Hand-over after the visit to a packaging-machine builder

They need an inline servo gearmotor for indexing and feed axes. Their present units are too slow on the short moves. With their sister plants they would take about 4,000 a year. The inverter stays in their cabinet; we supply motor and gearing only.

**Performance**
- 1.2 kW motor on 400 V three-phase.
- At the output: 25 N m continuous at 350 r/min, and 120 N m for accelerations of a few seconds.
- The gearing must survive 140 N m when a carton jams.
- Across the middle of the shaft end: 2,500 N briefly, and 1,000 N in normal running for 10,000 hours.
- Hold 50 N m with the power off; 24 V is available.
- Backlash no more than 20 arcminutes.

**Fit**
- Shaft 25 k6 x 50, key 8 x 7, M10 end thread.
- Machine face: 65 h7 spigot and five M8 on an 85 mm circle.
- The cabinet drive reads a resolver. Its cables end in M23 plugs, which must be able to leave toward the front or the rear.
- Room: 520 long, 150 wide, 190 high, before the cable plugs. The output may lie up to 20 mm off the motor's axis.
- 12 kg at most without oil, as one fitter lifts it in.
- Shafts level, connectors up or down.

**Surroundings**
- Carton dust and splashes, IP54, up to 40 °C. No fan, as dust clogs it.

**Money**
- They will pay about 1,100 euros, so works cost must stay under 450.

Our works turns, mills, grinds round parts, cuts gears, winds and assembles. Within reach are moulders, sheet-metal shops, foundries, forges, die casters, extruders, heat treaters, sintering firms, rubber and electronics suppliers, and the usual bearing and fastener houses. We have no machine for grinding tooth flanks.

The designer's answer:

**What the axis asks of motor and gears**

The output needs 25 N m at 350 r/min, 120 N m for seconds, and must survive 140 N m. A 1.2 kW servo running at 3,750 r/min gives 3.1 N m, so a ratio between 9 and 10 suits. I take 53/17 x 51/17 = 9.35. At 96 per cent efficiency the output gets 3.1 x 9.35 x 0.96 = 28 N m at 401 r/min. The motor's 15 N m peak becomes 135 N m.

**Two stages, slightly off axis**

A single stage fails on room. With a 17-tooth pinion the wheel needs 159 teeth, so even at module 1 it is over 159 mm across, against 150 allowed. A planetary stage would fit and sit on the axis, but it needs an internal gear, several planets with their bearings, and a carrier. The 450 euro limit decides for four plain helical gears on fixed axes.

Putting the output exactly on the motor's axis would force both stages to the same centre distance. The heavily loaded second stage needs 52.3 mm. The first needs only 38.6; stretched to 52.3, its wheel would grow from 58 to 79 mm. I use the permitted offset instead: the output lies 17 mm below the motor, and the countershaft 26.4 to the side and 28.2 above.

**Teeth for a jammed carton**

At 140 N m the output wheel, of 39.3 mm pitch radius, carries 140 / 0.0393 = 3,570 N. With normal module 1.5 and 22 mm width, the root stress is 3,570 / (22 x 1.5) x 3 = about 325 MPa before dynamic factors. The first wheel carries 46.7 / 0.0292 = 1,600 N on module 1 and 13 mm, about 370 MPa. Both call for case-hardened teeth, so the gears are 16MnCr5, which bears about 860 MPa at the root.

Both countershaft gears have the same hand. Their thrusts, 1,600 x tan 25° = 745 N and 3,570 x tan 13° = 823 N, then nearly cancel.

Ground flanks would run more quietly, but would have to be bought outside at a cost this price does not carry. The teeth stay hobbed and hardened, each thinned by 0.06 mm. That gives 0.12 / 39.3 rad at the output mesh plus a third of 0.12 / 29.2 from the first: 15 arcminutes.

**Carrying 2,500 N on the shaft end**

The output shaft is 42CrMo4, with a 6006 bearing in front and a 6203 behind, 67.5 mm apart. The load acts 46.5 mm ahead of the front bearing. With the tooth force and thrust of the 140 N m jam added in the worst direction:
- 6006: 2,500 x 114 / 67.5 + 1,640 = 5.9 kN, against a static rating of about 8.3.
- 6203: 2,500 x 46.5 / 67.5 + 2,600 = 4.3 kN, against about 4.75. This is the tight one.

In normal running with 1,000 N, the 6006 sees 2.02 kN at 401 r/min. Its life is (13.8 / 2.02)³ = 319 million turns, or 13,000 hours.

**One case, so the bores stay true**

A case split through the shafts would put the joint across every bearing bore. I keep one casting with a lid underneath, through which both wheels enter. A middle wall carries the two rear bearings, and all bearing bores are cut from the front.

The bosses on that wall would trap a steel core drawn through the lid opening, which rules out pressure die casting. The case is therefore A356, poured in a gravity die round a sand core, with walls of about 4.5 mm. The lid, both motor shields, rear housing, end cover and connector plate have no such trap. At 4,000 a year they are die-cast in A380, with draft and cored holes.

A small milled clamp block is screwed under one boss of the neck.

**A motor without a fan**

The motor is 89 mm across its flats, with twelve wound teeth and eight poles. At 2.5 A the 0.63 mm wire carries 2.5 / 0.312 = 8 A/mm², and the copper loses 3 x 2.5² x 2.8 = 52 W cold. Most of it leaves through the skin, so the stator is shrunk 0.15 mm into an extruded 6063 housing. Extrusion gives the constant section cheaply; it is sawn and bored.

The stator is a bought lamination chain, wound open and then rolled shut. The magnets are glued between the ribs of two sintered cores under a glass-fibre sleeve, with a 0.5 mm running gap. The second core goes on turned over, which steps the rows by 7.5° against cogging.

The input pinion is 20.8 mm over its tips and would not pass the 20 mm front bearing and seal. It is a separate piece, pressed into the rotor shaft afterwards.

**Holding and sensing at the fast end**

A brake on the output would have to hold 50 N m itself. On the rotor it needs 50 / 9.35 = 5.3, and a bought 6 N m spring-applied brake holds 56 at the output. The resolver sits behind it, keyed in line with the magnet cores, with slotted ears for setting its zero.

**Oil and dust**

The case has no vent, so warm air presses on the seals. The output lip runs at only 0.6 m/s, where a plain seal bears about 0.5 bar. Air warmed from 20 to 90 °C gains 0.24; the swelling oil adds to that, and must be reckoned from the air space left. The motor's runs at 3.9 m/s, so it gets a pressure seal. The fill follows the mounting: 0.68 litres with the lid down (connectors up), 0.45 with it up. O-rings close the lid and the motor joints, and a foam gasket the connector plate.

**Cables**

Two bought M23 receptacles swivel to front or rear. Their leads drop through silicone bushes to keyed plugs, reached through hatches under the plate. A guard tube keeps the slack off the shaft.

**Building and servicing it**

The motor is built as a unit: rotor into the front shield, pinion pressed in, stator, rear shield, brake, rear housing, resolver, end cover, connectors. In the case, each wheel is held through an opening while its shaft is pressed in from the front. The motor's 18 mm pilot enters the neck 3.5 mm before pinion and wheel meet, so the teeth engage already centred. Four M6 screws release the motor. Brake and resolver are reached from the rear.

**Check against the brief**

- Motor 1.2 kW on 400 V: rated 3.1 N m at 3,750 r/min; a calculation of winding and magnets must confirm it.
- 25 N m at 350 r/min: met at that rating (28 at 401). Heating at 40 °C without a fan is to be tested.
- 120 N m peak: 135 if the motor gives its 15 N m. Saturation must be calculated and the heat tested: at 15 A the copper warms about 12 K a second.
- 140 N m jam: met on nominal stresses, 370 of 860 MPa; to be confirmed by test.
- 2,500 N briefly: met, with the 6203 at 4.3 of 4.75 kN.
- 1,000 N for 10,000 hours: met, 13,000 calculated for the front output bearing.
- Holding 50 N m: 56 at the brake's nominal 6 N m. Hot and worn it must keep 5.35, which its maker has yet to state.
- Backlash 20 arcminutes: 15 from the teeth alone. Hardening distortion, centre distance tolerances and bearing play add to it, so to be tested.
- Shaft, machine face, resolver and M23 connections: met.
- Cables to front or rear: met.
- Size: met, 468 x 135 x 169 with transport caps on. Offset: met, 17.
- Mass: about 10 kg, an estimate; met if it holds.
- Connectors up or down: met, each with its own oil fill.
- IP54: to be tested.
- Works cost: not costed, so open until quotes and our own hours are summed against the 450 euros. Fixed-axis gears, unground flanks, die castings and the extruded housing serve it.

Trade-offs I accept: the wheels are pressed on inside the case, so replacing a gear is a workshop job. The stator housing is down to about 1.9 mm at its inner corners beside the 80 mm spigots. Over the core these corners are about 3.9 mm thick, and the shrink fit's stress in them isn't calculated yet; if it is too high, the section must thicken. The connector screws pass through the plate outside the O-rings, so they rely on thread sealant and must be renewed when removed.

design.py (build123d, millimetres) builds the pieces and their assembly, and ends with product, the parts list, where each made piece names the folder of its shop programs. Its other words: bodies: what moves as one, the first standing still; joins: how the copies of a body hold; joints: a tree, each at 0 in the pose drawn; after: joints that move first; holds_by: the pair that keeps a setting, or hand, or load; couples: gears, screws, belts and cables; cables: drawn only; order: each copy with the way it comes from, and how far; show: about six seconds of the product at work; stands: false if it is held, hung or bolted down; mounted: what a wall, door or bench holds; part_of: the larger machine; carries: the load of its use; yearly: how many are made in a year; spec: the ratings, loads, sizes and flows of such a product; drives: what moves each axis; tools: tool points with their payload. Part 1 of 3:

FILE: design.py
"""Inline servo gearmotor: a two-stage helical gearbox, 9.35 to 1, on an 89 mm synchronous servo motor with brake and resolver."""

from functools import cache
from math import acos, atan, atan2, cos, degrees, hypot, pi, radians, sin, sqrt, tan

from build123d import *


# A station is a distance along the shafts from the joint of gearbox and motor; (u, v) is across and up from the motor's axis.
# Pieces on a shaft line are built with X = u, Y = v and Z along the shafts.
AXIS_HEIGHT = 80
STOCK, CASE_STOCK = 0.5, 1.2  # left on machined faces: of pressure die castings, of the gravity-cast gear case
LEAD_IN = 0.5
SEAT_FIT = 0.01  # k5 under a bearing's inner ring
PRESS_FIT, PINION_FIT, WHEEL_2_FIT, CORE_FIT = 0.04, 0.03, 0.05, 0.03
KEY_FIT = 0.03  # P9 key seats
STATOR_FIT = 0.15  # the aluminium housing is shrunk on; it would have to run 170 K warm to let go
BALANCE_FIT = 0.06  # the brass rings are shrunk on the cores' seat, and stay tight on a hot rotor
SPIGOT_PLAY, HUB_PLAY = 0.05, 0.02

PRESSURE_ANGLE, BACKLASH = 20, 0.06
MODULE_1, HELIX_1, PINION_1, WHEEL_1 = 1, 25, 17, 53
MODULE_2, HELIX_2, PINION_2, WHEEL_2 = 1.5, 13, 17, 51
PINION_1_W, WHEEL_1_W, PINION_2_W, WHEEL_2_W = 16, 13, 24, 22
MESH_1, MESH_2 = -49.5, -92  # stations of the middle of each stage
RATIO = WHEEL_1 / PINION_1 * WHEEL_2 / PINION_2
EFFICIENCY = 0.96
CENTRES_1 = MODULE_1 * (PINION_1 + WHEEL_1) / 2 / cos(radians(HELIX_1))
CENTRES_2 = MODULE_2 * (PINION_2 + WHEEL_2) / 2 / cos(radians(HELIX_2))
OUTPUT_DROP = 17
OUTPUT = (0, -OUTPUT_DROP)
COUNTER_V = (CENTRES_2**2 - CENTRES_1**2 - OUTPUT_DROP**2) / (2 * OUTPUT_DROP)
COUNTER = (sqrt(CENTRES_1**2 - COUNTER_V**2), COUNTER_V)

# Ball bearings: bore, outside, width
B6006, B6003, B6202, B6203, B6204 = (30, 55, 13), (17, 35, 10), (15, 35, 11), (17, 40, 12), (20, 47, 14)
SEAL_W, SHIM = 7, 0.5
LIP_L, SHORT_LIP_L = 6, 4.5  # of a plain shaft seal, and of one for pressure
LOCK_WASHERS, LOCK_T = {3: (7, 3.4), 4: (7.6, 4.4), 5: (9, 5.4)}, 1.8

# Gear case
CASE_HALF, CASE_WALL, CASE_DRAFT, CASE_EDGE, RIB_BLEND, ROOT_BLEND = 65, 4.5, 1, 1.5, 2, 1.5
CASE_FRONT, COLLAR, BAND, CASE_PARTING, CASE_REAR = -123, -77, -73.5, -70, -22
BAND_PROUD = 0.5
LID_FACE = -69.8
FRONT_WALL = [(38, CASE_FRONT, 8), (46, -119.5, 8)]  # plan view, from the middle outward
REAR_WALL = [(46, -26, 6), (39, CASE_REAR, 6)]
FRONT_CORNER, REAR_CORNER = -117, -28.5
ROOF_CROWN, ROOF_FAR, ROOF_STEP, ROOF_NEAR = (12, 68.4), 59, (-41, 62.6), 50
NOSE_ROOF, NOSE_EAVES, NOSE_STEP, NOSE_RISE = 48.5, 32.5, 45, 5.5
RAMP_U, RAMP_TOP = (11, 46), 61
SPIGOT_D, SPIGOT_FACE, OUTPUT_FACE = 65, -152.5, -145
RIB_CIRCLE, RIB_COUNT, RIB_W, RIB_THREAD, RIB_DEPTH = 85, 5, 13, 8, 16
BULGE_D, BULGE_FACE = 42, -126
NECK_R, NECK_BORE, NECK_SEAT = 56.5, 80, 19
NECK_BOSS_W, NECK_BOSS_R, NECK_RIB_W = 20, 64.3, 5
NECK_GUSSETS = [(45, 72, 65), (135, 72, 65), (232, 77.5, 68.5), (308, 77.5, 68.5)]  # angle, radius at the root and at the motor
MOTOR_BOLTS, MOTOR_THREAD = 102, 14  # bolt circle, depth of M6
LID_SCREWS = [(side * 57.5, x) for side in (-1, 1) for x in (-110, -34.5)]
POST_R, POST_H, LID_THREAD = 5.9, 20, 12
WEB, WEB_T, WEB_FOOT = -72, 5, -46  # middle wall: front face, thickness, lower edge
WEB_BOSS_T, BOSS_WALL = 12.5, 5
WEB_SHOULDER = -61  # both rear bearings stop here
WINDOW, WINDOW_D = (-25, 26), 26  # oil way through the middle wall
OUTPUT_BEARING, COUNTER_BEARING = -141, -116  # front faces
OUTPUT_RING, COUNTER_RING = (58, 2), (37, 1.5)  # DIN 472 grooves: diameter, ring thickness
BLOCK_SCREW, BLOCK_SEAT = (-60.3, -8), -11.5  # (u, station), v
BLOCK_EDGE = 7.5  # 1.5 d round the screw: the block reaches into a seat in the neck
SEAT_CUTTER, SEAT_U, SEAT_FROM, SEAT_H = 12, BLOCK_SCREW[0] + BLOCK_EDGE + 0.5, -24.5, 15

# Lid
LID_H, LID_SIDE, LID_CORNER, LID_WALL = 10.2, 8.5, 6.2, 3.5
LID_CROWN_W, LID_STRIP = 86, (-102, -45)
PRY_SLOTS = (-104.5, -42.5)
LID_CORD, LID_GROOVE_W, LID_GROOVE_DEPTH = 2, 2.5, 1.55
CORD_INSET, CORD_LAND = 3.7, 2.4  # from the O-ring's line to the outside and to the opening
OIL_PLUG, OIL_PLUG_D, OIL_PLUG_L = (5, -56), 10, 8
LID_MARKS = [(6, -81), (-20, -112), (14, -112)]

# Output shaft and countershaft
SHAFT_TIP, SHAFT_D, SHAFT_L, SHAFT_THREAD, SHAFT_THREAD_L = -206, 25, 50, 10, 22
SHAFT_CENTRE_D = 13
SHAFT_COLLAR_D, WHEEL_2_BORE, WHEEL_1_BORE, COUNTER_NECK_D = 36, 28, 15, 21
COUNTER_END, WHEEL_1_HUB = -40, 1.5
SHAFT_KEY, WHEEL_2_KEY, WHEEL_1_KEY, BRAKE_KEY = (8, 7, 40, 4), (8, 7, 18, 4), (5, 5, 12, 3), (5, 5, 12, 3)  # DIN 6885 A: width, height, length, depth in the shaft
CORE_KEY, RESOLVER_KEY = (4, 4, 40, 2.5), (3, 3, 8, 1.8)  # in one line, they clock the resolver to the magnets
SHANK_D, SHANK_L, JACK_THREAD, JACK_CLEAR, TOOTH_BEVEL = 12, 20, 6, 6.6, 1.2

# Motor housings
FRAME, CROWN_W, SHOULDER_V, LOBE_V, LOBE_R, FLANK_W = 89, 51, 32.6, 28, 6.2, 32
FLUTE_U, FLUTE_R, CREASE_U, CREASE_R, FLUTE_DEPTH = 21.5, 2.3, 39.6, 1.2, 0.4
FRONT_L, STATOR_L, SHIELD_L, HOUSING_L, COVER_L = 52, 81, 20, 57, 26
SHIELD_AT = FRONT_L + STATOR_L
HOUSING_AT = SHIELD_AT + SHIELD_L
COVER_AT = HOUSING_AT + HOUSING_L
REAR_PROUD, REAR_CROWN = 1.5, (1.5, 0.6)  # the rear castings stand proud of the stator housing, their crowns still wider and higher
DISC_R, DISC_T, LUG_R, LUG_W, LUG_T, GUSSET_R, GUSSET_W = 57.5, 4.5, 58.5, 22, 12.5, 49.5, 50
LUG_SEAT, LUG_BEVEL, CORNER_W, CORNER_T, CORNER_SHORT = 6, 1.2, 7, 9.5, 7.5  # the corner ribs end short of the neck's gussets
DOME_D, DOME_H, DOME_WALL = 77, 10.5, 4
FRAME_SPIGOT, SPIGOT_L, SPIGOT_WALL, CORD = 80, 5, 2.5, 1.5  # at all four joints of the motor
PILOT_L = NECK_SEAT - 1  # the motor is centred in the neck before its pinion meets the wheel
DOWEL, DOWEL_D, DOWEL_L, DOWEL_OUT, DOWEL_CLEAR = (6.5, -43), 3, 8, 3.5, 3.1  # one in each of the two rear joints
NOSE_END, NOSE_R, FLOOR, FLOOR_T, FLANGE_CORD = -33, 28, -8, 4, 2
KEEPER_CIRCLE, KEEPER_T, KEEPER_ANGLE, KEEPER_NIP = 59, 3, 90, 0.2
QUARTERS = [(su, sv) for su in (-1, 1) for sv in (-1, 1)]
TIE_SCREWS = [(su * 21, sv * 40) for su, sv in QUARTERS]
COVER_SCREWS = [(su * 37.6, sv * 23.2) for su, sv in QUARTERS]
LOBE_POCKETS, PAD_POCKETS = [(su * 38.3, sv * 24) for su, sv in QUARTERS], [(-29.2, 34.8), (29.2, 34.8)]
SHIELD_POCKETS = [(5, (13, 42.2)), (4.5, (41.7, 13)), (4.2, (33, 28.2))]  # diameter, and place in each quarter
TIE_SEAT, TIE_THREAD, COVER_SEAT, M4_DEPTH = 9, 11.5, 21.5, 14
TIE_POCKET_D = 8.6  # at its mouth; the draft leaves the 8 of DIN 974 at the seat
SHIELD_WALL, REAR_BEARING, WAVE_GAP = 4.5, 5.5, 1.5
BRAKE_CIRCLE, BRAKE_ANGLES, EARTH_ANGLE = 63, (110, 230, 350), 318
BULKHEAD = 51
SENSOR_WAY, SENSOR_WAY_D, GROMMET_D = (33, 76), 8, 5  # radius, angle and size of the hole in the bulkhead; the lead holes of the rear shield

# Connector plate and connectors
PLATE_AT, PLATE_L, PLATE_W, PLATE_T, PAD_V = 177, 55, 77, 7.3, 41.5
PLATE_MID = PLATE_AT + PLATE_L / 2
PLATE_TOP = PAD_V + PLATE_T
PLATE_SCREWS = [(x, side * 34.8) for x in (181, 214.5, 228) for side in (-1, 1)]  # (station, u)
PLATE_SEAT = 4.6
GASKET_L, GASKET_W, GASKET_T, GASKET_RECESS = 50, 61.5, 2, 1.35  # foam, squeezed by a third when the plate's rim is down
POWER, FEEDBACK = (193, -19), (216, 19)
POWER_WAY, FEEDBACK_WAY = (193, -17.5, 12), (220, 19, 8.5)  # through the plate: station, u, diameter
POWER_HATCH, FEEDBACK_HATCH = (184, 202, -24, 14), (215, 226.5, -10, 24)  # under the plate, to reach the plugs: stations, then u
HATCH_R, HATCH_DEPTH = 4.5, 13
FLANGE_W, FLANGE_T, FLANGE_H, FLANGE_PITCH, FLANGE_POCKET = 26, 3, 11.5, 19.8, 5.2
CONE_FOOT_D, WAIST_D, WAIST_TOP, WAIST_FLARE = 31, 23, 14, 2  # the flange's cone narrows to the elbow's waist
BARREL_H, BARREL_D, BARREL_L, NOSE_D, NOSE_L = 25.5, 25, 23, 23, 19.5  # M23 x 1 nose
BACK_AT, BACK_W = 13, 18  # the hood's flat back: from the swivel's axis, and width
TOP_AT, TOP_W, TOP_SLOPE = 14.5, 9, 2.5  # its flat top: above the barrel's axis and width at the back, fall toward the nose
HOOD_EDGE, HOOD_SLOPE = 14.5, 30  # its lower edge: height at the back, rise toward the mitre
HOOD_SCREW = (4, 4.6, 3.8)  # from the back, pocket, head
ELBOW_RIBS, ELBOW_RIB = (9.5, 14.5), (1.2, 0.5, 200)  # places along the barrel; width, height and arc

# Stator and rotor
SLOTS, POLES = 12, 8
STATOR_D, STATOR_BORE, STACK_L = 76, 42, 68
STATOR_STOP, STATOR_STOP_D = 7, 74  # the shoulder in the housing
STACK_AT = FRONT_L + STATOR_STOP
STACK_END = STACK_AT + STACK_L
YOKE, TOOTH_W, SHOE, SLOT_OPENING = 4.5, 6.5, 2, 2
LINK_T, LINK_HOLE, SEAM_GROOVE = 0.5, 1, 1.6  # the bridge between two teeth and its relief; the groove of the closing weld
LINER, LINER_LAP, SEPARATOR, SEPARATOR_OUT = 0.2, 2.5, 0.25, 9  # the papers' thicknesses, and how far they stand out of the stack
STATOR_PIN_D, STATOR_PIN_L, STATOR_PIN_ANGLE = 3, 40, 90  # it keys the stator to its housing
COIL_GAP = 0.35
CAP_BAR, CAP_BAR_R, CAP_H, CAP_R = 4, 1.5, 10, 36.5
CAP_STUDS, STUD_D, STUD_L, STUD_PLAY = [(24.3, 0), (33.5, 0)], 1.9, 2.5, 0.1
PEG_D, PEG_L, PEG_R, PEG_PLAY, PEG_RING_T, PEG_RING_BORE = 1.6, 3, 35.6, 0.2, 2, 67
TAIL_D, TAIL_AT, TAIL_PROUD = 0.7, (28.5, 3.8), 0.8
BOARD_AT, BOARD_T, BOARD_BORE = STACK_END + CAP_H + PEG_RING_T, 1.6, 46
TERMINAL_R = 32.8
GLUE = 0.05
# The two rows of magnets are stepped by half a cogging period; with this arc the cogging is under 1 % of the rated torque.
AIR_GAP, SLEEVE_T, MAGNET_T, MAGNET_ARC, MAGNET_ROWS, SKEW = 0.5, 0.3, 3, 33, 2, 7.5
ROW_L = STACK_L / MAGNET_ROWS
ROTOR_D = STATOR_BORE - 2 * AIR_GAP
MAGNET_D = ROTOR_D - 2 * (SLEEVE_T + GLUE)
CORE_D, CORE_BORE, CORE_RIB_W, CORE_RIB_H = MAGNET_D - 2 * MAGNET_T, 22, 3.4, 0.8
BALANCE_T, BALANCE_BEVEL, SLEEVE_LAP = 4, 1, 2
ROTOR_AT, ROTOR_COLLAR_D, ROTOR_NECK_D = MESH_1 + PINION_1_W / 2, 26, 20
BRAKE_D, BRAKE_L, BRAKE_EAR_T, BRAKE_PILOT, BRAKE_PLATE_T, BRAKE_DISC_D, BRAKE_DISC_T = 54, 33, 3, 1.8, 4, 48, 4
BRAKE_END = HOUSING_AT + BRAKE_L
HUB_D, HUB_BORE, HUB_L = 22, 14, 16
HUB_AT = BRAKE_END + 1 - HUB_L
LEAD_GUARD_D, LEAD_GUARD_L, LEAD_GUARD_SEAT, LEAD_GUARD_PLAY = 28, 20, 2.5, 0.2
RESOLVER_D, RESOLVER_L, RESOLVER_BORE, RESOLVER_ROTOR_D, RESOLVER_SCREWS, RESOLVER_SEAT, RESOLVER_TRIM = 52, 24, 10, 30, 60, 3, 5
RESOLVER_AT = COVER_AT - 4
ROTOR_END = RESOLVER_AT + RESOLVER_L - 0.5

# Plugs inside the motor: width, height, length of the tongue and of the grip
POWER_PLUG, RESOLVER_PLUG, SENSOR_PLUG = (14, 10, 7, 10), (8.5, 5.5, 4, 6), (5.2, 4, 4, 4)
SHROUD, SHROUD_PLAY, LATCH_W, LATCH_H = 0.6, 0.1, 1.6, 0.5
POWER_MOUTH, RESOLVER_MOUTH, SENSOR_MOUTH = (193, -2, 22), (220.7, -5, 29.3), 213.5  # station, u, v
POWER_SOCKET_L, RESOLVER_SOCKET_L, SOCKET_SCREWS, SOCKET_FOOT_T = 18, 11, [(17, 12), (21, 4)], 2.5

# Oil, by mounting position: a wheel of each stage and both open output bearings dip. The case is filled by measure, lid up, and has no vent: its seals bear the warm air's pressure
OIL_LITRES = {"lid down": 0.68, "lid up": 0.45}

# Ratings
MOTOR_RATED, MOTOR_PEAK, MOTOR_RPM = 3.1, 15, 3750


def polar(r, angle):
    return r * cos(radians(angle)), r * sin(radians(angle))


def lean(length, angle):
    """How far a face drafted by angle leans over length."""
    return length * tan(radians(angle))


def level(z):
    return Plane.XY.offset(z)


def outline(corners):
    """A closed outline through corners (x, y), or (x, y, radius) where they are rounded."""
    with BuildSketch() as sketch:
        Polygon(*[corner[:2] for corner in corners], align=None)
        for x, y, radius in (corner for corner in corners if len(corner) > 2):
            fillet(sketch.vertices().sort_by_distance((x, y))[0], radius)
    return sketch.sketch


def drafted(sketch, amount, angle):
    """A prism that narrows from its sketch by angle a side."""
    face = sketch.face()
    with BuildPart() as prism:
        extrude(face, amount)
        sides = prism.faces().filter_by(lambda side: abs(side.normal_at().dot(face.normal_at())) < 0.5)
        draft(sides, Plane(face), angle if amount > 0 else -angle)
    return prism.part


def both_sides(half):
    """The corners of one side, then their mirror image about Y."""
    return half + [(-x, *rest) for x, *rest in reversed(half)]


def section(corners, centre=(0, 0)):
    """A half section (radius, z), ready to revolve about the line through centre."""
    return Pos(*centre) * (Plane.XZ * outline(corners))


def line_at(centre):
    return Axis((*centre, 0), (0, 0, 1))


def oblong(x0, x1, y0, y1, radius):
    return outline([(x0, y0, radius), (x1, y0, radius), (x1, y1, radius), (x0, y1, radius)])


def discs(d, centres=((0, 0),)):
    with BuildSketch() as sketch:
        with Locations(*centres):
            Circle(d / 2)
    return sketch.sketch


def kidney(radius, width, angle, arc):
    with BuildSketch() as sketch:
        with BuildLine(mode=Mode.PRIVATE) as middle:
            CenterArc((0, 0), radius, angle - arc / 2, arc)
        SlotArc(middle.wire(), width)
    return sketch.sketch


TAP_DRILL = {2.5: 2.05, 3: 2.5, 4: 3.3, 5: 4.2, 6: 5, 8: 6.8, 10: 8.5}
PITCH = {2.5: 0.45, 3: 0.5, 4: 0.7, 5: 0.8, 6: 1, 8: 1.25, 10: 1.5}


def drill_depth(d, depth):
    """A blind hole is drilled three pitches past its thread."""
    return depth + 3 * PITCH[d]


def drill_point(d):
    return d / 2 / tan(radians(59))


def tapped(d, depth):
    """A blind tapped hole that runs from the origin down -Z."""
    core, floor = TAP_DRILL[d] / 2, drill_depth(d, depth)
    with BuildPart() as hole:
        revolve(section([(0, 1), (d / 2, 1), (d / 2, -depth), (core, -depth), (core, -floor), (0, -floor - drill_point(2 * core))]), Axis.Z)
    return hole.part


def facing(point, normal):
    return Plane(point, z_dir=normal).location


# ---------------------------------------------------------------- gear case

RIBS = [(u, v - OUTPUT_DROP) for u, v in (polar(RIB_CIRCLE / 2, 90 + k * 360 / RIB_COUNT) for k in range(RIB_COUNT))]
MOTOR_SCREWS = [polar(MOTOR_BOLTS / 2, angle) for angle in range(0, 360, 90)]
BELOW = LID_FACE - 12
OUTPUT_STOP = OUTPUT_BEARING + B6006[2] + 0.3
COUNTER_BOSS = COUNTER_BEARING + B6202[2]


def plan_plane(v):
    """The plane at height v on which (u, station) are drawn; its normal points down."""
    return Plane.XZ.offset(-v)


def case_plan(inset=0.0):
    """Corners (u, station) of the case and its lid, seen from below."""
    front, rear = CASE_HALF - lean(CASE_PARTING - FRONT_CORNER, CASE_DRAFT), CASE_HALF - lean(REAR_CORNER - CASE_PARTING, CASE_DRAFT)
    return both_sides([
        *[(u - inset / 4, x + inset, r) for u, x, r in FRONT_WALL],
        (front - 0.3 - inset, FRONT_CORNER + inset, 3), (CASE_HALF - inset, CASE_PARTING), (rear - inset, REAR_CORNER - inset, 3),
        *[(u - inset / 4, x - inset, r) for u, x, r in REAR_WALL],
    ])


def cord_plan():
    """The line of the lid's O-ring, along the walls and inside the four screws."""
    (_, front), (u, rear) = LID_SCREWS[2:]
    wall, side, post = case_plan(CORD_INSET), CASE_HALF - 0.5 - CORD_INSET, u - POST_R
    return outline(both_sides([
        wall[0], (*wall[1][:2], 6), (post, wall[1][1] + 0.6, 4), (post, front + POST_R, 4), (side, front + POST_R + 1.1, 4),
        (side, rear - POST_R - 1.1, 4), (post, rear - POST_R, 4), (post, wall[5][1] - 0.9, 4), wall[5], wall[6],
    ]))


def inside_cord(distance):
    with BuildSketch() as sketch:
        add(cord_plan())
        offset(amount=-distance)
    return sketch.sketch


def roof_section(inset=0.0):
    """Across the case at its parting: a long crown over the first wheel, and a lower shoulder on the near side."""
    half, (step_u, step_v) = CASE_HALF - inset, ROOF_STEP
    step = [(step_u, step_v - inset, 3.2), (step_u - 1, step_v - 3 - inset, 0.8)] if inset < 1 else [(step_u + 2, step_v - 1.5 - inset, 6)]
    return outline([
        (half, BELOW), (half, ROOF_FAR - inset, 8), (ROOF_CROWN[0], ROOF_CROWN[1] - inset, 250), *step,
        (-56 + inset / 2, 56.3 - inset, 14), (-half, ROOF_NEAR + 0.6 - inset, 3), (-half, BELOW),
    ])


def nose_section(x, inset=0.0, flare=0.0):
    """Across the lower front half of the case at station x."""
    half = CASE_HALF - 0.4 - lean(CASE_PARTING - x, CASE_DRAFT) - inset
    rise = NOSE_RISE * (x - CASE_FRONT) / (COLLAR - CASE_FRONT) - inset + flare
    return level(x) * outline(both_sides([
        (half, BELOW), (half, NOSE_EAVES + rise + 1.5 * flare, 3), (56 - inset / 2, NOSE_EAVES + 9 + rise + flare, 12),
        (NOSE_STEP + 1, NOSE_ROOF - 4.2 + rise + flare * 0.2, 0.8), (NOSE_STEP - 0.5, NOSE_ROOF - 1.5 + rise, 2.5), (20, NOSE_ROOF + 0.3 + rise, 150),
    ]))


def ramp(inset=0.0):
    """The two sections of the ramp that climbs from the countershaft's boss to the collar."""
    near, far = RAMP_U[0] + inset, RAMP_U[1] - inset
    return [level(x) * outline([(near - 2, 30), (far + 2, 30), (far - 3, top - 2 - inset, 5), (near + 4, top - inset, 3)]) for x, top in ((CASE_FRONT + 1 + 2 * inset, NOSE_ROOF + 0.2 + inset * 0.6), (COLLAR + 1, RAMP_TOP))]


def neck_pocket(angle):
    return kidney((NECK_BORE / 2 + NECK_R) / 2, 7.5, angle, 54)


def ribbed(body, ribs):
    """A round boss with ribs blended in along it."""
    with BuildPart() as boss:
        add(body)
        add(ribs)
        fillet([edge for edge in boss.edges(Select.NEW) if edge.bounding_box().size.Z > 10], RIB_BLEND)
    return boss.part


def output_boss():
    root, face, r = CASE_FRONT + 4, OUTPUT_FACE - CASE_STOCK, SPIGOT_D / 2 + 1
    rib = oblong(r - 8, RIB_CIRCLE / 2 + RIB_W / 2 + 0.5, -RIB_W / 2 - 0.5, RIB_W / 2 + 0.5, RIB_W / 2)
    with BuildPart() as barrel:
        revolve(section([(0, face), (r + 0.15, face), (r + 0.6, root), (0, root)]), Axis.Z)
    with BuildPart() as ribs:
        for k in range(RIB_COUNT):
            extrude(Location((0, 0, root), 90 + k * 360 / RIB_COUNT) * rib, face - root, taper=CASE_DRAFT)
    with BuildPart() as boss:
        add(ribbed(barrel.part, ribs.part))
        revolve(section([(0, SPIGOT_FACE - CASE_STOCK), (r, SPIGOT_FACE - CASE_STOCK), (r + 0.15, face), (0, face)]), Axis.Z)
    return Pos(*OUTPUT) * boss.part


def neck():
    """The neck with its four gussets; and the boss on each side with the rib on top and below, whose blends run out in it."""
    root = REAR_CORNER - 2
    length, grow = CASE_STOCK - root, lean(CASE_STOCK - root, CASE_DRAFT)
    with BuildPart() as barrel:
        extrude(level(root) * discs(2 * (NECK_R + grow)), length, taper=CASE_DRAFT)
    with BuildPart() as heart:
        extrude(level(root) * discs(2 * (NECK_R + grow - 0.1)), length, taper=CASE_DRAFT)
    with BuildPart() as gussets:
        for angle, *tips in NECK_GUSSETS:
            loft([Location((0, 0, x), angle) * oblong(NECK_R - 3, tip, -w / 2, w / 2, 2) for x, tip, w in zip((root, CASE_STOCK), tips, (NECK_RIB_W + 2, NECK_RIB_W))], ruled=True)
    with BuildPart() as bosses:
        extrude(level(root) * oblong(-NECK_BOSS_R, NECK_BOSS_R, BLOCK_SEAT - grow - CASE_STOCK, BLOCK_SEAT + NECK_BOSS_W + grow, 2), length, taper=CASE_DRAFT)
        extrude(level(root) * oblong(-3.9, 3.9, -NECK_BOSS_R - 2.6, NECK_BOSS_R + 0.7, 3.3), length, taper=CASE_DRAFT)
    return ribbed(barrel.part, gussets.part), ribbed(heart.part, bosses.part)


@cache
def case_skin():
    """The gear case as the two die halves form it, with its stock."""
    with BuildPart() as case:
        # body: drafted both ways from the parting band, with its front and rear walls stepped back at the sides
        add(drafted(level(CASE_PARTING) * roof_section(), CASE_REAR - CASE_PARTING + 2, CASE_DRAFT))
        add(drafted(level(CASE_PARTING) * roof_section(), COLLAR - CASE_PARTING, CASE_DRAFT))
        loft([nose_section(CASE_FRONT - 2), nose_section(COLLAR - 5)], ruled=True)
        loft([nose_section(COLLAR - 5), nose_section(COLLAR - 2, flare=0.9), nose_section(COLLAR, flare=2.6)])
        past = CASE_HALF + 3
        ends = both_sides([*FRONT_WALL, (past, FRONT_CORNER + 0.5), (past, REAR_CORNER - 0.5), *REAR_WALL])
        extrude(plan_plane(BELOW - 1) * outline(ends), -170, mode=Mode.INTERSECT)
        for walls in (case.faces().filter_by(lambda f: f.bounding_box().max.Z < FRONT_CORNER + 1), case.faces().filter_by(lambda f: f.bounding_box().min.Z > REAR_CORNER - 1)):
            fillet([e for e in walls.edges() if e.center().Y > BELOW + 2 and sum(e in f.edges() for f in walls) == 1], CASE_EDGE)
        add(drafted(level(CASE_PARTING) * roof_section(-BAND_PROUD), BAND - CASE_PARTING, CASE_DRAFT))
        loft(ramp(), ruled=True)
        split(bisect_by=plan_plane(LID_FACE - CASE_STOCK), keep=Keep.BOTTOM)

        # the output boss and the neck for the motor, each blended into its wall, and the countershaft's boss
        gussets, bosses = neck()
        for boss in (output_boss(), gussets):
            add(boss)
            fillet(case.edges(Select.NEW), ROOT_BLEND)
        add(bosses)
        r = BULGE_D / 2
        revolve(section([(0, BULGE_FACE), (r - 0.3, BULGE_FACE, 1.5), (r, CASE_FRONT + 6), (0, CASE_FRONT + 6)], COUNTER), line_at(COUNTER))

        # cored pockets in the neck, and leads for the tapped ribs
        for angle in range(45, 360, 90):
            extrude(level(CASE_STOCK) * neck_pocket(angle), -21, taper=2, mode=Mode.SUBTRACT)
        extrude(level(OUTPUT_FACE - CASE_STOCK) * discs(6.2, RIBS), RIB_DEPTH + 3, taper=2, mode=Mode.SUBTRACT)
    return case.part


@cache
def case_core():
    """The sand core: the oil room with its middle wall and bosses, and the bores under size."""
    with BuildPart() as plan:
        extrude(plan_plane(LID_FACE - CASE_STOCK) * inside_cord(CORD_LAND), -POST_H - CASE_STOCK)
        extrude(plan_plane(LID_FACE + POST_H) * outline(case_plan(CASE_WALL)), -120)
    with BuildPart() as web:
        extrude(level(WEB) * oblong(-CASE_HALF, CASE_HALF, WEB_FOOT, ROOF_CROWN[1], 1), WEB_T)
        extrude(level(WEB) * discs(WINDOW_D, [WINDOW]), WEB_T, mode=Mode.SUBTRACT)
        for centre, d in ((OUTPUT, B6203[1]), (COUNTER, B6003[1])):
            r, end = d / 2 + BOSS_WALL, WEB + WEB_BOSS_T
            revolve(section([(0, WEB), (r + 2.5, WEB), (r + 2.5, WEB + WEB_T - 0.5), (r, WEB + WEB_T + 0.5, 2), (r, end, 1.5), (0, end)], centre), line_at(centre))
    with BuildPart() as core:
        loft([nose_section(CASE_FRONT, CASE_WALL), nose_section(WEB + 1, CASE_WALL)], ruled=True)
        loft(ramp(CASE_WALL), ruled=True)
        extrude(level(WEB + 1) * roof_section(CASE_WALL - 0.5), CASE_REAR - WEB)
        add(plan.part, mode=Mode.INTERSECT)
        add(web.part, mode=Mode.SUBTRACT)
        extrude(level(CASE_FRONT) * discs(B6202[1] + 2 * BOSS_WALL, [COUNTER]), COUNTER_BOSS - CASE_FRONT, mode=Mode.SUBTRACT)
        stop, through = WEB_SHOULDER - CASE_STOCK, WEB + WEB_BOSS_T + 1
        for centre, start, steps in (
            (OUTPUT, SPIGOT_FACE - CASE_STOCK, [(B6006[1] - 2 * CASE_STOCK, OUTPUT_STOP - CASE_STOCK), (50, OUTPUT_STOP + 3), (58, CASE_FRONT + 10), (B6203[1] - 2 * CASE_STOCK, stop), (34, through)]),
            (COUNTER, BULGE_FACE, [(B6003[1] - 2 * CASE_STOCK, stop), (30, through)]), ((0, 0), CASE_STOCK, [(NECK_BORE - 2 * CASE_STOCK, CASE_REAR - 12)]),
        ):
            for d, end in steps:
                extrude(level(start) * discs(d, [centre]), end - start)
                start = end
    return core.part


def bored(d, start, end, groove=None):
    """Half section of a bore from start to end with its lead-in, and a retaining ring's groove (diameter, from, to)."""
    way = 1 if end > start else -1
    ring = [(d / 2, groove[1]), (groove[0] / 2, groove[1]), (groove[0] / 2, groove[2]), (d / 2, groove[2])] if groove else []
    return [(0, start - way), (d / 2 + LEAD_IN + 1, start - way), (d / 2, start + way * LEAD_IN), *ring, (d / 2, end), (0, end)]


OUTPUT_GROOVE = (OUTPUT_RING[0], OUTPUT_BEARING - SHIM - OUTPUT_RING[1], OUTPUT_BEARING - SHIM + 0.15)
COUNTER_GROOVE = (COUNTER_RING[0], COUNTER_BEARING - SHIM - COUNTER_RING[1], COUNTER_BEARING - SHIM + 0.1)


def make_gear_case():
    with BuildPart() as case:
        add(case_skin())
        add(case_core(), mode=Mode.SUBTRACT)

        # lid face, and the seat of the clamp block under the near boss
        split(bisect_by=plan_plane(LID_FACE), keep=Keep.BOTTOM)
        extrude(plan_plane(BLOCK_SEAT) * oblong(SEAT_U - 20, SEAT_U, SEAT_FROM, 12, SEAT_CUTTER / 2), SEAT_H, mode=Mode.SUBTRACT)
        with Locations(*[facing((u, LID_FACE, x), (0, -1, 0)) for u, x in LID_SCREWS]):
            add(tapped(6, LID_THREAD), mode=Mode.SUBTRACT)
        extrude(plan_plane(BLOCK_SEAT - 1) * discs(5, [BLOCK_SCREW]), -NECK_BOSS_W - 3, mode=Mode.SUBTRACT)

        # output face: a 65 h7 spigot and five M8 on an 85 circle
        r = SPIGOT_D / 2
        revolve(section([(0, SPIGOT_FACE - 3), (0, SPIGOT_FACE), (r - LEAD_IN, SPIGOT_FACE), (r, SPIGOT_FACE + LEAD_IN), (r, OUTPUT_FACE), (r + 20, OUTPUT_FACE), (r + 20, SPIGOT_FACE - 3)], OUTPUT), line_at(OUTPUT), mode=Mode.SUBTRACT)
        with Locations(*[facing((u, v, OUTPUT_FACE), (0, 0, -1)) for u, v in RIBS]):
            add(tapped(RIB_THREAD, RIB_DEPTH), mode=Mode.SUBTRACT)

        # bearing bores, all from the front
        revolve(section(bored(B6006[1], SPIGOT_FACE, OUTPUT_STOP, OUTPUT_GROOVE), OUTPUT), line_at(OUTPUT), mode=Mode.SUBTRACT)
        revolve(section(bored(B6203[1], WEB, WEB_SHOULDER), OUTPUT), line_at(OUTPUT), mode=Mode.SUBTRACT)
        revolve(section(bored(B6003[1], BULGE_FACE, WEB_SHOULDER, COUNTER_GROOVE), COUNTER), line_at(COUNTER), mode=Mode.SUBTRACT)

        # motor face and seat
        split(bisect_by=Plane.XY, keep=Keep.BOTTOM)
        revolve(section(bored(NECK_BORE, 0, -NECK_SEAT)), Axis.Z, mode=Mode.SUBTRACT)
        with Locations(*MOTOR_SCREWS):
            add(tapped(6, MOTOR_THREAD), mode=Mode.SUBTRACT)
    return case.part


def pry_notches():
    with BuildPart() as notches:
        for x in PRY_SLOTS:
            for side in (-1, 1):
                extrude(Pos(side * (CASE_HALF + 1.5), x - CASE_PARTING, -STOCK) * oblong(-3, 3, -2.5, 2.5, 1), 1.5, taper=10)
    return notches.part


def lid_casting():
    """X = u, Y = station from the case's parting, Z outward from the joint face."""
    shift = Pos(0, -CASE_PARTING)
    front, rear = LID_STRIP
    with BuildPart() as lid:
        add(drafted(level(-STOCK) * shift * outline(case_plan(-0.1)), LID_H + STOCK, 2))
        with BuildPart(mode=Mode.INTERSECT):
            extrude(level(-STOCK) * oblong(-80, 80, -80, 80, 1), LID_CORNER + STOCK)
            extrude(level(LID_CORNER) * shift * oblong(-80, 80, front, rear, 2), LID_SIDE - LID_CORNER, taper=30)
            extrude(Plane.XZ * outline(both_sides([(LID_CROWN_W / 2 + 5, LID_CORNER - 1), (LID_CROWN_W / 2, LID_H - 0.01, 4)])), 80, both=True)

        # hollow inside, with a boss for the oil plug
        add(drafted(level(-STOCK) * shift * inside_cord(CORD_LAND), LID_CORNER - LID_WALL + STOCK, 5), mode=Mode.SUBTRACT)
        extrude(level(LID_CORNER - LID_WALL) * shift * oblong(4 - LID_CROWN_W / 2, LID_CROWN_W / 2 - 4, CASE_FRONT + 7, CASE_REAR - 7, 6), LID_H - LID_CORNER, taper=20, mode=Mode.SUBTRACT)
        extrude(level(LID_H - LID_WALL) * shift * discs(19, [OIL_PLUG]), LID_WALL - LID_H - STOCK, taper=5)
        extrude(level(LID_H) * shift * discs(24, [OIL_PLUG]), -0.7, taper=30, mode=Mode.SUBTRACT)
        extrude(level(LID_H) * shift * discs(8.4, [OIL_PLUG]), -LID_H - STOCK, taper=2, mode=Mode.SUBTRACT)
        extrude(level(LID_H) * shift * discs(13, LID_MARKS), -0.7, taper=30, mode=Mode.SUBTRACT)
        extrude(level(-STOCK) * shift * discs(7.2, LID_SCREWS), LID_CORNER + STOCK, taper=2.5, mode=Mode.SUBTRACT)
        add(pry_notches(), mode=Mode.SUBTRACT)
    return lid.part


def make_lid():
    shift = Pos(0, -CASE_PARTING)
    with BuildPart() as lid:
        add(lid_casting())
        split(bisect_by=Plane.XY, keep=Keep.TOP)
        extrude(shift * discs(OIL_PLUG_D, [OIL_PLUG]), LID_H, mode=Mode.SUBTRACT)  # M10 x 1
        with BuildSketch(shift):
            add(inside_cord(-LID_GROOVE_W / 2))
            add(inside_cord(LID_GROOVE_W / 2), mode=Mode.SUBTRACT)
        extrude(amount=LID_GROOVE_DEPTH, mode=Mode.SUBTRACT)
    return lid.part


def make_lid_o_ring():
    """As it lies in its groove."""
    line = (Pos(0, -CASE_PARTING, LID_GROOVE_DEPTH / 2) * cord_plan()).wire()
    with BuildPart() as ring:
        with BuildSketch(Plane(line @ 0, z_dir=line % 0)):
            Circle(LID_CORD / 2)
        sweep(path=line)
    return ring.part


BLOCK_T, BLOCK_HOLE, BLOCK_SLEEVE = 11.5, 5.5, 4
BLOCK = [(4, -15, 1), (BLOCK_EDGE, -11.5, 2), (BLOCK_EDGE, 3, 2), (3.8, 6.8, 4.5), (3.8, 24.5, 1), (-0.5, 24.5, 1), (-8.7, 17, 1), (-8, -15, 1)]  # (u, station) from its screw


def make_clamp_block():
    with BuildPart() as block:
        extrude(outline(BLOCK), BLOCK_T)
        extrude(discs(BLOCK_HOLE), BLOCK_T, mode=Mode.SUBTRACT)
    return block.part


# ---------------------------------------------------------------- motor housings


def frame_corners(grow=0.0, top=None):
    """The motor's section: broad flats above and below, narrow ones at the sides, and a screw lobe in each quarter."""
    half = FRAME / 2 + grow
    wider, higher = REAR_CROWN if grow > 1 else (0, 0)
    crown = CROWN_W / 2 + grow + wider
    quarter = [
        (half, FLANK_W / 2 - 0.3 + grow / 2, 1 + grow / 2), (half - 2.6, FLANK_W / 2 + 1 + grow / 2, 0.8), (half + 0.3, LOBE_V + grow, LOBE_R + grow),
        (crown, SHOULDER_V + grow - wider / 4, 2), (crown, half + higher, 1.5 + grow),
    ]
    upper = quarter if top is None else [*quarter[:-1], (crown, top, 1.5 + grow)]
    return both_sides([(u, -v, r) for u, v, r in reversed(quarter)] + upper)


def flutes(grow, side):
    """The fine grooves on the upper (1) or lower (-1) side of the motor: a crease beside each lobe and, but for the rear castings, a flute along each edge of the flat."""
    (lobe_u, lobe_v, _), (crown_u, crown_v, _), (_, top, _) = frame_corners(grow)[7:10]
    shoulder = lobe_v + (crown_v - lobe_v) * (lobe_u - CREASE_U) / (lobe_u - crown_u)
    with BuildSketch() as sketch:
        for u, v, r in [(CREASE_U, shoulder, CREASE_R)] + [(FLUTE_U, top, FLUTE_R)] * (grow < 1):
            add(discs(2 * r, [(su * u, side * (v + r - FLUTE_DEPTH)) for su in (-1, 1)]))
    return sketch.sketch


def fluting(grow, start, end, slope):
    """The grooves of a casting that narrows from start to end."""
    fall = lean(abs(end - start), slope)
    with BuildPart() as grooves:
        for side in (-1, 1):
            extrude(level(start) * flutes(grow, side), hypot(end - start, fall), dir=(0, -side * fall, end - start))
    return grooves.part


def pad_section(stock):
    return oblong(-PLATE_W / 2, PLATE_W / 2, LOBE_V - 4, PAD_V + stock, 1.5)


def cord_groove(d, middle, cord):
    """An O-ring's groove in a spigot of diameter d: root diameter, from, to."""
    return d - 1.56 * cord, middle - 2 * cord / 3, middle + 2 * cord / 3


def spigot_cut(d, face, tip, cord, reach):
    """Half section of what is turned off a joint face and its spigot, with the O-ring's groove."""
    way, r = (1 if tip > face else -1), (d - SPIGOT_PLAY) / 2
    root, *walls = cord_groove(d, (face + tip) / 2, cord)
    near, far = walls[::way]
    return [
        (r - LEAD_IN - 1, tip + way), (r, tip - way * LEAD_IN), (r, far), (root / 2, far), (root / 2, near), (r, near),
        (r, face), (reach, face), (reach, tip + way),
    ]


def spigot_stock(d, face, tip):
    """Half section of a spigot as cast, solid to the axis."""
    return [(0, face), (d / 2 + 0.3 + lean(abs(tip - face), 2), face), (d / 2 + 0.3, tip), (0, tip)]


def dowel_hole(d, depth):
    """It runs from the origin down -Z."""
    with BuildPart() as hole:
        revolve(section([(0, 1), (d / 2, 1), (d / 2, -depth), (0, -depth - drill_point(d))]), Axis.Z)
    return hole.part


DOWEL_DEPTH = DOWEL_L - DOWEL_OUT + 1
FRONT_BEARING = FLOOR - B6204[2]
KEEPER_FACE = FLOOR - KEEPER_NIP  # the bearing stands proud of it, so that the keeper clamps its outer ring
INPUT_SEAL = (B6204[0], 35)
SEAL_STOP = NOSE_END + 0.5 + SEAL_W
KEEPER_SCREWS = [polar(KEEPER_CIRCLE / 2, KEEPER_ANGLE + k * 120) for k in range(3)]
KEEPER_THREAD, M4_LEAD, M4_LEAD_L, M4_CORED = 8.5, 3.1, 12.5, 4.7
ROOM_R = FRAME_SPIGOT / 2 - SPIGOT_WALL
FLOOR_R, FLOOR_STEP = 36, 2


def front_shield_casting():
    body_draft, tip = 0.7, FRONT_L + SPIGOT_L
    grow = lean(FRONT_L, body_draft)
    with BuildPart() as lug:
        extrude(level(-STOCK) * oblong(FRAME / 2 - 4, LUG_R, -LUG_W / 2 - 0.3, LUG_W / 2 + 0.3, 2), LUG_T + STOCK, taper=1.5)
        chamfer(lug.edges().group_by(Axis.Z)[-1], LUG_BEVEL)
    with BuildPart() as shield:
        add(drafted(outline(frame_corners(grow)), FRONT_L + STOCK, body_draft))
        add(fluting(grow, 0, tip, body_draft), mode=Mode.SUBTRACT)

        # round flange with four lugs and their gussets
        extrude(level(-STOCK) * discs(2 * DISC_R), DISC_T + STOCK, taper=3)
        for angle in range(0, 360, 90):
            turn = Rot(0, 0, angle)
            add(turn * lug.part)
            loft([turn * Pos(0, 0, z) * oblong(FRAME / 2 - 4, r, -w / 2, w / 2, 1) for z, r, w in ((DISC_T - 0.5, GUSSET_R, GUSSET_W), (LUG_T - LUG_BEVEL - 0.3, GUSSET_R - 0.4, LUG_W + 1))], ruled=True)
        for angle, _, tip_r in NECK_GUSSETS:
            reach = tip_r - CORNER_SHORT
            extrude(Location((0, 0, -STOCK), angle) * oblong(FLOOR_R, reach - 0.4, -CORNER_W / 2, CORNER_W / 2, 2), CORNER_T + STOCK, taper=3)
            if reach > DISC_R + 1:
                extrude(Location((0, 0, -STOCK), angle) * oblong(DISC_R - 5, reach + 2.5, -CORNER_W / 2 - 1, CORNER_W / 2 + 1, 2), DISC_T + STOCK - 0.5, taper=3)

        # spigots, and the nose that carries bearing and seal into the gear case
        revolve(section(spigot_stock(FRAME_SPIGOT, FRONT_L, tip)), Axis.Z)
        revolve(section([*spigot_stock(NECK_BORE, 0, -PILOT_L)[:-1], (FLOOR_R + 0.8, -PILOT_L), (FLOOR_R + 0.4, FLOOR - FLOOR_T, 1), (0, FLOOR - FLOOR_T)]), Axis.Z)
        revolve(section([(0, FLOOR), (NOSE_R + 0.6, FLOOR), (NOSE_R, FRONT_BEARING - 2, 3), (INPUT_SEAL[1] / 2 + 5, NOSE_END), (0, NOSE_END)]), Axis.Z)
        extrude(level(FLOOR - FLOOR_T) * discs(10, KEEPER_SCREWS), -10.5, taper=2)
        r, seal = B6204[1] / 2 - 0.3, INPUT_SEAL[1] / 2 - 0.3
        revolve(section([
            (0, tip), (ROOM_R, tip), (ROOM_R - lean(tip, 0.6), FLOOR_STEP + 2), (FLOOR_R + 0.3, FLOOR_STEP), (FLOOR_R, KEEPER_FACE + STOCK, 1), (r, KEEPER_FACE + STOCK), (r - 0.4, FRONT_BEARING + STOCK),
            (20.5, FRONT_BEARING + STOCK), (20.2, FRONT_BEARING - 1.8), (15.2, FRONT_BEARING - 1.8), (15, SEAL_STOP - STOCK),
            (seal - 0.3, SEAL_STOP - STOCK), (seal, NOSE_END), (0, NOSE_END),
        ]), Axis.Z, mode=Mode.SUBTRACT)

        # cored screw holes
        extrude(level(LUG_T) * discs(10.9, MOTOR_SCREWS), LUG_SEAT - LUG_T, taper=2, mode=Mode.SUBTRACT)
        extrude(level(LUG_SEAT) * discs(7, MOTOR_SCREWS), -LUG_SEAT - STOCK, taper=2, mode=Mode.SUBTRACT)

        # pockets that keep the walls even
        for centres, depth in ((LOBE_POCKETS, 31), (TIE_SCREWS, 34.5)):
            extrude(level(-STOCK) * discs(7, centres), depth, taper=1.2, mode=Mode.SUBTRACT)
        extrude(level(-STOCK) * discs(4.5, [polar(44, angle) for angle, *_ in NECK_GUSSETS]), DISC_T - 1, taper=3, mode=Mode.SUBTRACT)
        extrude(level(FRONT_L + STOCK) * discs(5, LOBE_POCKETS), -18, taper=1.5, mode=Mode.SUBTRACT)
        extrude(level(-STOCK) * discs(6, [polar(44.3, 90 * k + side * 12) for k in range(4) for side in (-1, 1)]), LUG_T - 3, taper=3, mode=Mode.SUBTRACT)
        extrude(level(FRONT_L + STOCK) * discs(M4_LEAD, TIE_SCREWS), -M4_LEAD_L, taper=1.5, mode=Mode.SUBTRACT)
    return shield.part


def make_front_shield():
    with BuildPart() as shield:
        add(front_shield_casting())
        revolve(section(spigot_cut(FRAME_SPIGOT, FRONT_L, FRONT_L + SPIGOT_L, CORD, 60)), Axis.Z, mode=Mode.SUBTRACT)
        revolve(section(spigot_cut(NECK_BORE, 0, -PILOT_L, FLANGE_CORD, 66)), Axis.Z, mode=Mode.SUBTRACT)
        revolve(section(bored(INPUT_SEAL[1], NOSE_END, SEAL_STOP)), Axis.Z, mode=Mode.SUBTRACT)
        revolve(section(bored(B6204[1], KEEPER_FACE, FRONT_BEARING)), Axis.Z, mode=Mode.SUBTRACT)
        extrude(level(KEEPER_FACE) * discs(2 * KEEPER_R + 1), 2, mode=Mode.SUBTRACT)
        with Locations(*[(u, v, KEEPER_FACE) for u, v in KEEPER_SCREWS]):
            add(tapped(4, KEEPER_THREAD), mode=Mode.SUBTRACT)
        with Locations(*[(u, v, FRONT_L) for u, v in TIE_SCREWS]):
            add(tapped(4, TIE_THREAD), mode=Mode.SUBTRACT)
    return shield.part


KEEPER_R, KEEPER_BORE, M4_CLEAR = 34.8, 42, 4.5


def make_bearing_keeper():
    with BuildPart() as keeper:
        with BuildSketch():
            Circle(KEEPER_R)
            Circle(KEEPER_BORE / 2, mode=Mode.SUBTRACT)
            with Locations(*KEEPER_SCREWS):
                Circle(M4_CLEAR / 2, mode=Mode.SUBTRACT)
        extrude(amount=KEEPER_T)
    return keeper.part


RECESS_L = SPIGOT_L + 0.5
STATOR_PIN, PIN_GROOVE_D = polar(STATOR_D / 2, STATOR_PIN_ANGLE), STATOR_PIN_D + 0.2


def stator_profile():
    with BuildSketch() as sketch:
        add(outline(frame_corners()))
        for side in (-1, 1):
            add(flutes(0, side), mode=Mode.SUBTRACT)
    return sketch.sketch


def pin_groove():
    with BuildSketch() as sketch:
        SlotCenterPoint(polar(STATOR_D / 2 - PIN_GROOVE_D, STATOR_PIN_ANGLE), STATOR_PIN, PIN_GROOVE_D)
    return sketch.sketch


def make_stator_housing():
    with BuildPart() as housing:
        extrude(stator_profile(), STATOR_L)
        extrude(discs(M4_CLEAR, TIE_SCREWS + LOBE_POCKETS), STATOR_L, mode=Mode.SUBTRACT)

        # the stator enters from the rear and stops on a shoulder
        extrude(discs(STATOR_STOP_D), STATOR_L, mode=Mode.SUBTRACT)
        revolve(section(bored(STATOR_D, STATOR_L - RECESS_L, STATOR_STOP)), Axis.Z, mode=Mode.SUBTRACT)
        extrude(pin_groove(), STATOR_L, mode=Mode.SUBTRACT)
        revolve(section(bored(FRAME_SPIGOT, 0, RECESS_L)), Axis.Z, mode=Mode.SUBTRACT)
        revolve(section(bored(FRAME_SPIGOT, STATOR_L, STATOR_L - RECESS_L)), Axis.Z, mode=Mode.SUBTRACT)
    return housing.part


BRAKE_SCREWS = [polar(BRAKE_CIRCLE / 2, angle) for angle in BRAKE_ANGLES]
EARTH_SCREW = polar(BRAKE_CIRCLE / 2, EARTH_ANGLE)
SHIELD_FLOOR = SHIELD_L - SHIELD_WALL
SPRING_SEAT = REAR_BEARING + B6202[2] + WAVE_GAP

SHIELD_BORE, BRAKE_BOSS_D, BRAKE_BOSS_L = 28, 8.5, 8  # the bore centres the brake


def rear_shield_casting():
    slope, bevel, tip = 1, 2, SHIELD_L + SPIGOT_L
    with BuildPart() as shield:
        add(drafted(level(SHIELD_L + STOCK) * outline(frame_corners(REAR_PROUD)), bevel - SHIELD_L - STOCK, slope))
        extrude(shield.faces().sort_by(Axis.Z)[0], bevel + STOCK, taper=28)
        add(fluting(REAR_PROUD, SHIELD_L + STOCK, 0, slope), mode=Mode.SUBTRACT)

        # spigots, bearing boss and the bosses of the brake and earth screws
        revolve(section(spigot_stock(FRAME_SPIGOT, 0, -SPIGOT_L)), Axis.Z)
        revolve(section(spigot_stock(FRAME_SPIGOT, SHIELD_L, tip)), Axis.Z)
        r, mouth = B6202[1] / 2, REAR_BEARING
        revolve(section([
            (0, -SPIGOT_L), (ROOM_R + 0.2, -SPIGOT_L), (ROOM_R - 0.2, SHIELD_FLOOR, 1), (r + 4.5, SHIELD_FLOOR, 1.5), (r + 4, mouth),
            (r - 0.3, mouth), (r - 0.7, SPRING_SEAT - STOCK), (SHIELD_BORE / 2 - 0.3, SPRING_SEAT - STOCK), (SHIELD_BORE / 2 - 0.45, SHIELD_L + STOCK),
            (ROOM_R - 0.55, SHIELD_L + STOCK), (ROOM_R - 0.3, tip), (0, tip),
        ]), Axis.Z, mode=Mode.SUBTRACT)
        extrude(level(SHIELD_FLOOR + 1) * discs(BRAKE_BOSS_D + 0.6, BRAKE_SCREWS + [EARTH_SCREW]), SHIELD_WALL - BRAKE_BOSS_L - 1, taper=4)
        extrude(level(SHIELD_L + STOCK) * discs(TIE_POCKET_D, TIE_SCREWS), TIE_SEAT - SHIELD_L - STOCK, taper=1.5, mode=Mode.SUBTRACT)
        extrude(level(TIE_SEAT) * discs(4.9, TIE_SCREWS), -TIE_SEAT - STOCK, taper=1.5, mode=Mode.SUBTRACT)
        extrude(level(SHIELD_L + STOCK) * discs(M4_LEAD, COVER_SCREWS), -M4_LEAD_L, taper=1.5, mode=Mode.SUBTRACT)

        # pockets that keep the walls even
        for d, (u, v) in SHIELD_POCKETS:
            extrude(level(SHIELD_L + STOCK) * discs(d, [(su * u, sv * v) for su, sv in QUARTERS]), SHIELD_WALL - SHIELD_L - STOCK, taper=1.5, mode=Mode.SUBTRACT)
    return shield.part


def make_rear_shield():
    with BuildPart() as shield:
        add(rear_shield_casting())
        revolve(section(spigot_cut(FRAME_SPIGOT, 0, -SPIGOT_L, CORD, 60)), Axis.Z, mode=Mode.SUBTRACT)
        revolve(section(spigot_cut(FRAME_SPIGOT, SHIELD_L, SHIELD_L + SPIGOT_L, CORD, 60)), Axis.Z, mode=Mode.SUBTRACT)
        revolve(section(bored(B6202[1], REAR_BEARING, SPRING_SEAT)), Axis.Z, mode=Mode.SUBTRACT)
        extrude(level(SHIELD_L) * discs(2 * ROOM_R), SPIGOT_L, mode=Mode.SUBTRACT)
        revolve(section(bored(SHIELD_BORE, SHIELD_L, SPRING_SEAT)), Axis.Z, mode=Mode.SUBTRACT)
        extrude(level(SHIELD_L) * discs(4, BRAKE_SCREWS + [EARTH_SCREW]), -BRAKE_BOSS_L, mode=Mode.SUBTRACT)
        extrude(level(SHIELD_L) * discs(GROMMET_D, [*TERMINALS, SENSOR_HOLE]), -SHIELD_WALL - 1, mode=Mode.SUBTRACT)
        with Locations(*[(u, v, SHIELD_L) for u, v in COVER_SCREWS]):
            add(tapped(4, M4_DEPTH), mode=Mode.SUBTRACT)
        with Locations((*DOWEL, SHIELD_L)):
            add(dowel_hole(DOWEL_D, DOWEL_DEPTH), mode=Mode.SUBTRACT)
    return shield.part


HOUSING_PARTING = PLATE_AT - HOUSING_AT
RESOLVER_STOP = RESOLVER_AT - HOUSING_AT
RESOLVER_FACE = RESOLVER_STOP + RESOLVER_SEAT
RESOLVER_BOLTS = [(side * RESOLVER_SCREWS / 2, 0) for side in (-1, 1)]
PAD_THREAD = 7


def pad_holes(origin, length):
    """Where the connector plate's screws enter the pad of the casting that starts at station origin."""
    return [(u, PAD_V, x - origin) for x, u in PLATE_SCREWS if origin < x < origin + length]


def hatch_corners(hatch, origin):
    """Corners (station from origin, u) of a hatch."""
    front, rear, near, far = hatch
    return [(x - origin, u, HATCH_R) for x, u in ((front, near), (rear, near), (rear, far), (front, far))]


def hatch_plan(hatch, origin):
    return plan_plane(PAD_V) * outline([(u, x, r) for x, u, r in hatch_corners(hatch, origin)])


def rear_housing_casting():
    slope, grow, rear = 0.8, REAR_PROUD + 0.3, HOUSING_L + STOCK - HOUSING_PARTING
    with BuildPart() as housing:
        add(drafted(level(HOUSING_PARTING) * outline(frame_corners(grow)), -HOUSING_PARTING - STOCK, slope))
        add(drafted(level(HOUSING_PARTING) * outline(frame_corners(grow)), rear, slope))
        for end in (-1, HOUSING_L + 1):
            add(fluting(grow, HOUSING_PARTING, end, slope), mode=Mode.SUBTRACT)
        extrude(plan_plane(PAD_V - 1) * outline(both_sides([(50, HOUSING_PARTING), (50, HOUSING_L + 2)])), -10, mode=Mode.SUBTRACT)
        extrude(level(HOUSING_PARTING) * pad_section(0.8), rear, taper=slope)

        # brake room, bulkhead, the resolver's seat and the cover's spigot
        r, tip, seat = FRAME_SPIGOT / 2 - 0.3, HOUSING_L + SPIGOT_L, RESOLVER_D / 2
        revolve(section(spigot_stock(FRAME_SPIGOT, HOUSING_L, tip)), Axis.Z)
        revolve(section([
            (0, -STOCK), (r, -STOCK), (r - 0.7, BULKHEAD, 1), (seat - 4.2, BULKHEAD), (seat - 4, RESOLVER_STOP + STOCK), (seat - 0.5, RESOLVER_STOP + STOCK),
            (seat - 0.3, RESOLVER_FACE + STOCK), (ROOM_R - 0.55, RESOLVER_FACE + STOCK), (ROOM_R - 0.3, tip), (0, tip),
        ]), Axis.Z, mode=Mode.SUBTRACT)

        # screw holes, and pockets that keep the walls even
        for length in (-HOUSING_PARTING - STOCK, rear):
            extrude(level(HOUSING_PARTING) * discs(M4_CORED, COVER_SCREWS), length, taper=-1.2, mode=Mode.SUBTRACT)
        for z, centres, depth in ((-STOCK, TIE_SCREWS, HOUSING_PARTING - 2), (HOUSING_L + STOCK, TIE_SCREWS[::2], 3 - rear)):
            extrude(level(z) * discs(6.5, centres), depth, taper=1.5, mode=Mode.SUBTRACT)
        extrude(level(HOUSING_L + STOCK) * discs(6, PAD_POCKETS), 2.5 - rear, taper=1.2, mode=Mode.SUBTRACT)
    return housing.part


def make_rear_housing():
    with BuildPart() as housing:
        add(rear_housing_casting())
        split(bisect_by=Plane.XY, keep=Keep.TOP)
        revolve(section(bored(FRAME_SPIGOT, 0, RECESS_L)), Axis.Z, mode=Mode.SUBTRACT)
        revolve(section(spigot_cut(FRAME_SPIGOT, HOUSING_L, HOUSING_L + SPIGOT_L, CORD, 60)), Axis.Z, mode=Mode.SUBTRACT)
        extrude(level(RESOLVER_FACE) * discs(2 * ROOM_R), 2 * SPIGOT_L, mode=Mode.SUBTRACT)
        revolve(section(bored(RESOLVER_D, RESOLVER_FACE, RESOLVER_STOP)), Axis.Z, mode=Mode.SUBTRACT)
        extrude(level(RESOLVER_FACE) * discs(3, RESOLVER_BOLTS), BULKHEAD - RESOLVER_FACE, mode=Mode.SUBTRACT)
        extrude(level(RESOLVER_FACE) * discs(SENSOR_WAY_D, [polar(*SENSOR_WAY)]), BULKHEAD - RESOLVER_FACE, mode=Mode.SUBTRACT)
        with Locations(facing((*DOWEL, 0), (0, 0, -1))):
            add(dowel_hole(DOWEL_CLEAR, DOWEL_DEPTH), mode=Mode.SUBTRACT)
        with Locations((*DOWEL, HOUSING_L)):
            add(dowel_hole(DOWEL_D, DOWEL_DEPTH), mode=Mode.SUBTRACT)

        # pad for the connector plate
        extrude(plan_plane(PAD_V) * oblong(-50, 50, HOUSING_PARTING, HOUSING_L + 5, 1), -3, mode=Mode.SUBTRACT)
        extrude(hatch_plan(POWER_HATCH, HOUSING_AT), HATCH_DEPTH, dir=(0, -1, 0), mode=Mode.SUBTRACT)
        with Locations(*[facing(hole, (0, 1, 0)) for hole in pad_holes(HOUSING_AT, HOUSING_L)]):
            add(tapped(2.5, PAD_THREAD), mode=Mode.SUBTRACT)
    return housing.part


COVER_PAD = PLATE_AT + PLATE_L - COVER_AT


def end_cover_casting():
    slope, bevel, top = 1, 1, COVER_L + DOME_H
    with BuildPart() as cover:
        add(drafted(level(-STOCK) * outline(frame_corners(REAR_PROUD - 0.15, PAD_V - 0.2)), COVER_L + STOCK - bevel, slope))
        extrude(cover.faces().sort_by(Axis.Z)[-1], bevel, taper=35)
        add(fluting(REAR_PROUD - 0.15, -STOCK, COVER_L + 1, slope), mode=Mode.SUBTRACT)
        extrude(level(-STOCK) * pad_section(0.8), COVER_PAD + STOCK, taper=slope)
        revolve(section([(0, COVER_L - 2), (DOME_D / 2, COVER_L - 2), (DOME_D / 2 - 0.5, top, 2.5), (0, top)]), Axis.Z)
        r = FRAME_SPIGOT / 2 - 0.3
        revolve(section([
            (0, -STOCK), (r, -STOCK), (r - 0.3, RECESS_L - STOCK), (r - 0.9, RECESS_L - STOCK), (r - 1.2, COVER_L - DOME_WALL, 1),
            (DOME_D / 2 - DOME_WALL + 0.3, COVER_L - DOME_WALL), (DOME_D / 2 - DOME_WALL, top - DOME_WALL, 2), (0, top - DOME_WALL),
        ]), Axis.Z, mode=Mode.SUBTRACT)
        extrude(level(COVER_L) * discs(7.8, COVER_SCREWS), COVER_SEAT - COVER_L, taper=2, mode=Mode.SUBTRACT)
        extrude(level(COVER_SEAT) * discs(M4_CLEAR, COVER_SCREWS), -COVER_SEAT - STOCK, taper=-1, mode=Mode.SUBTRACT)  # narrowest under the heads

        # pockets that keep the walls even
        extrude(level(-STOCK) * discs(6.5, TIE_SCREWS[::2]), COVER_L - 3, taper=2, mode=Mode.SUBTRACT)
        extrude(level(-STOCK) * discs(6, PAD_POCKETS), COVER_PAD - 2.5, taper=2, mode=Mode.SUBTRACT)
    return cover.part
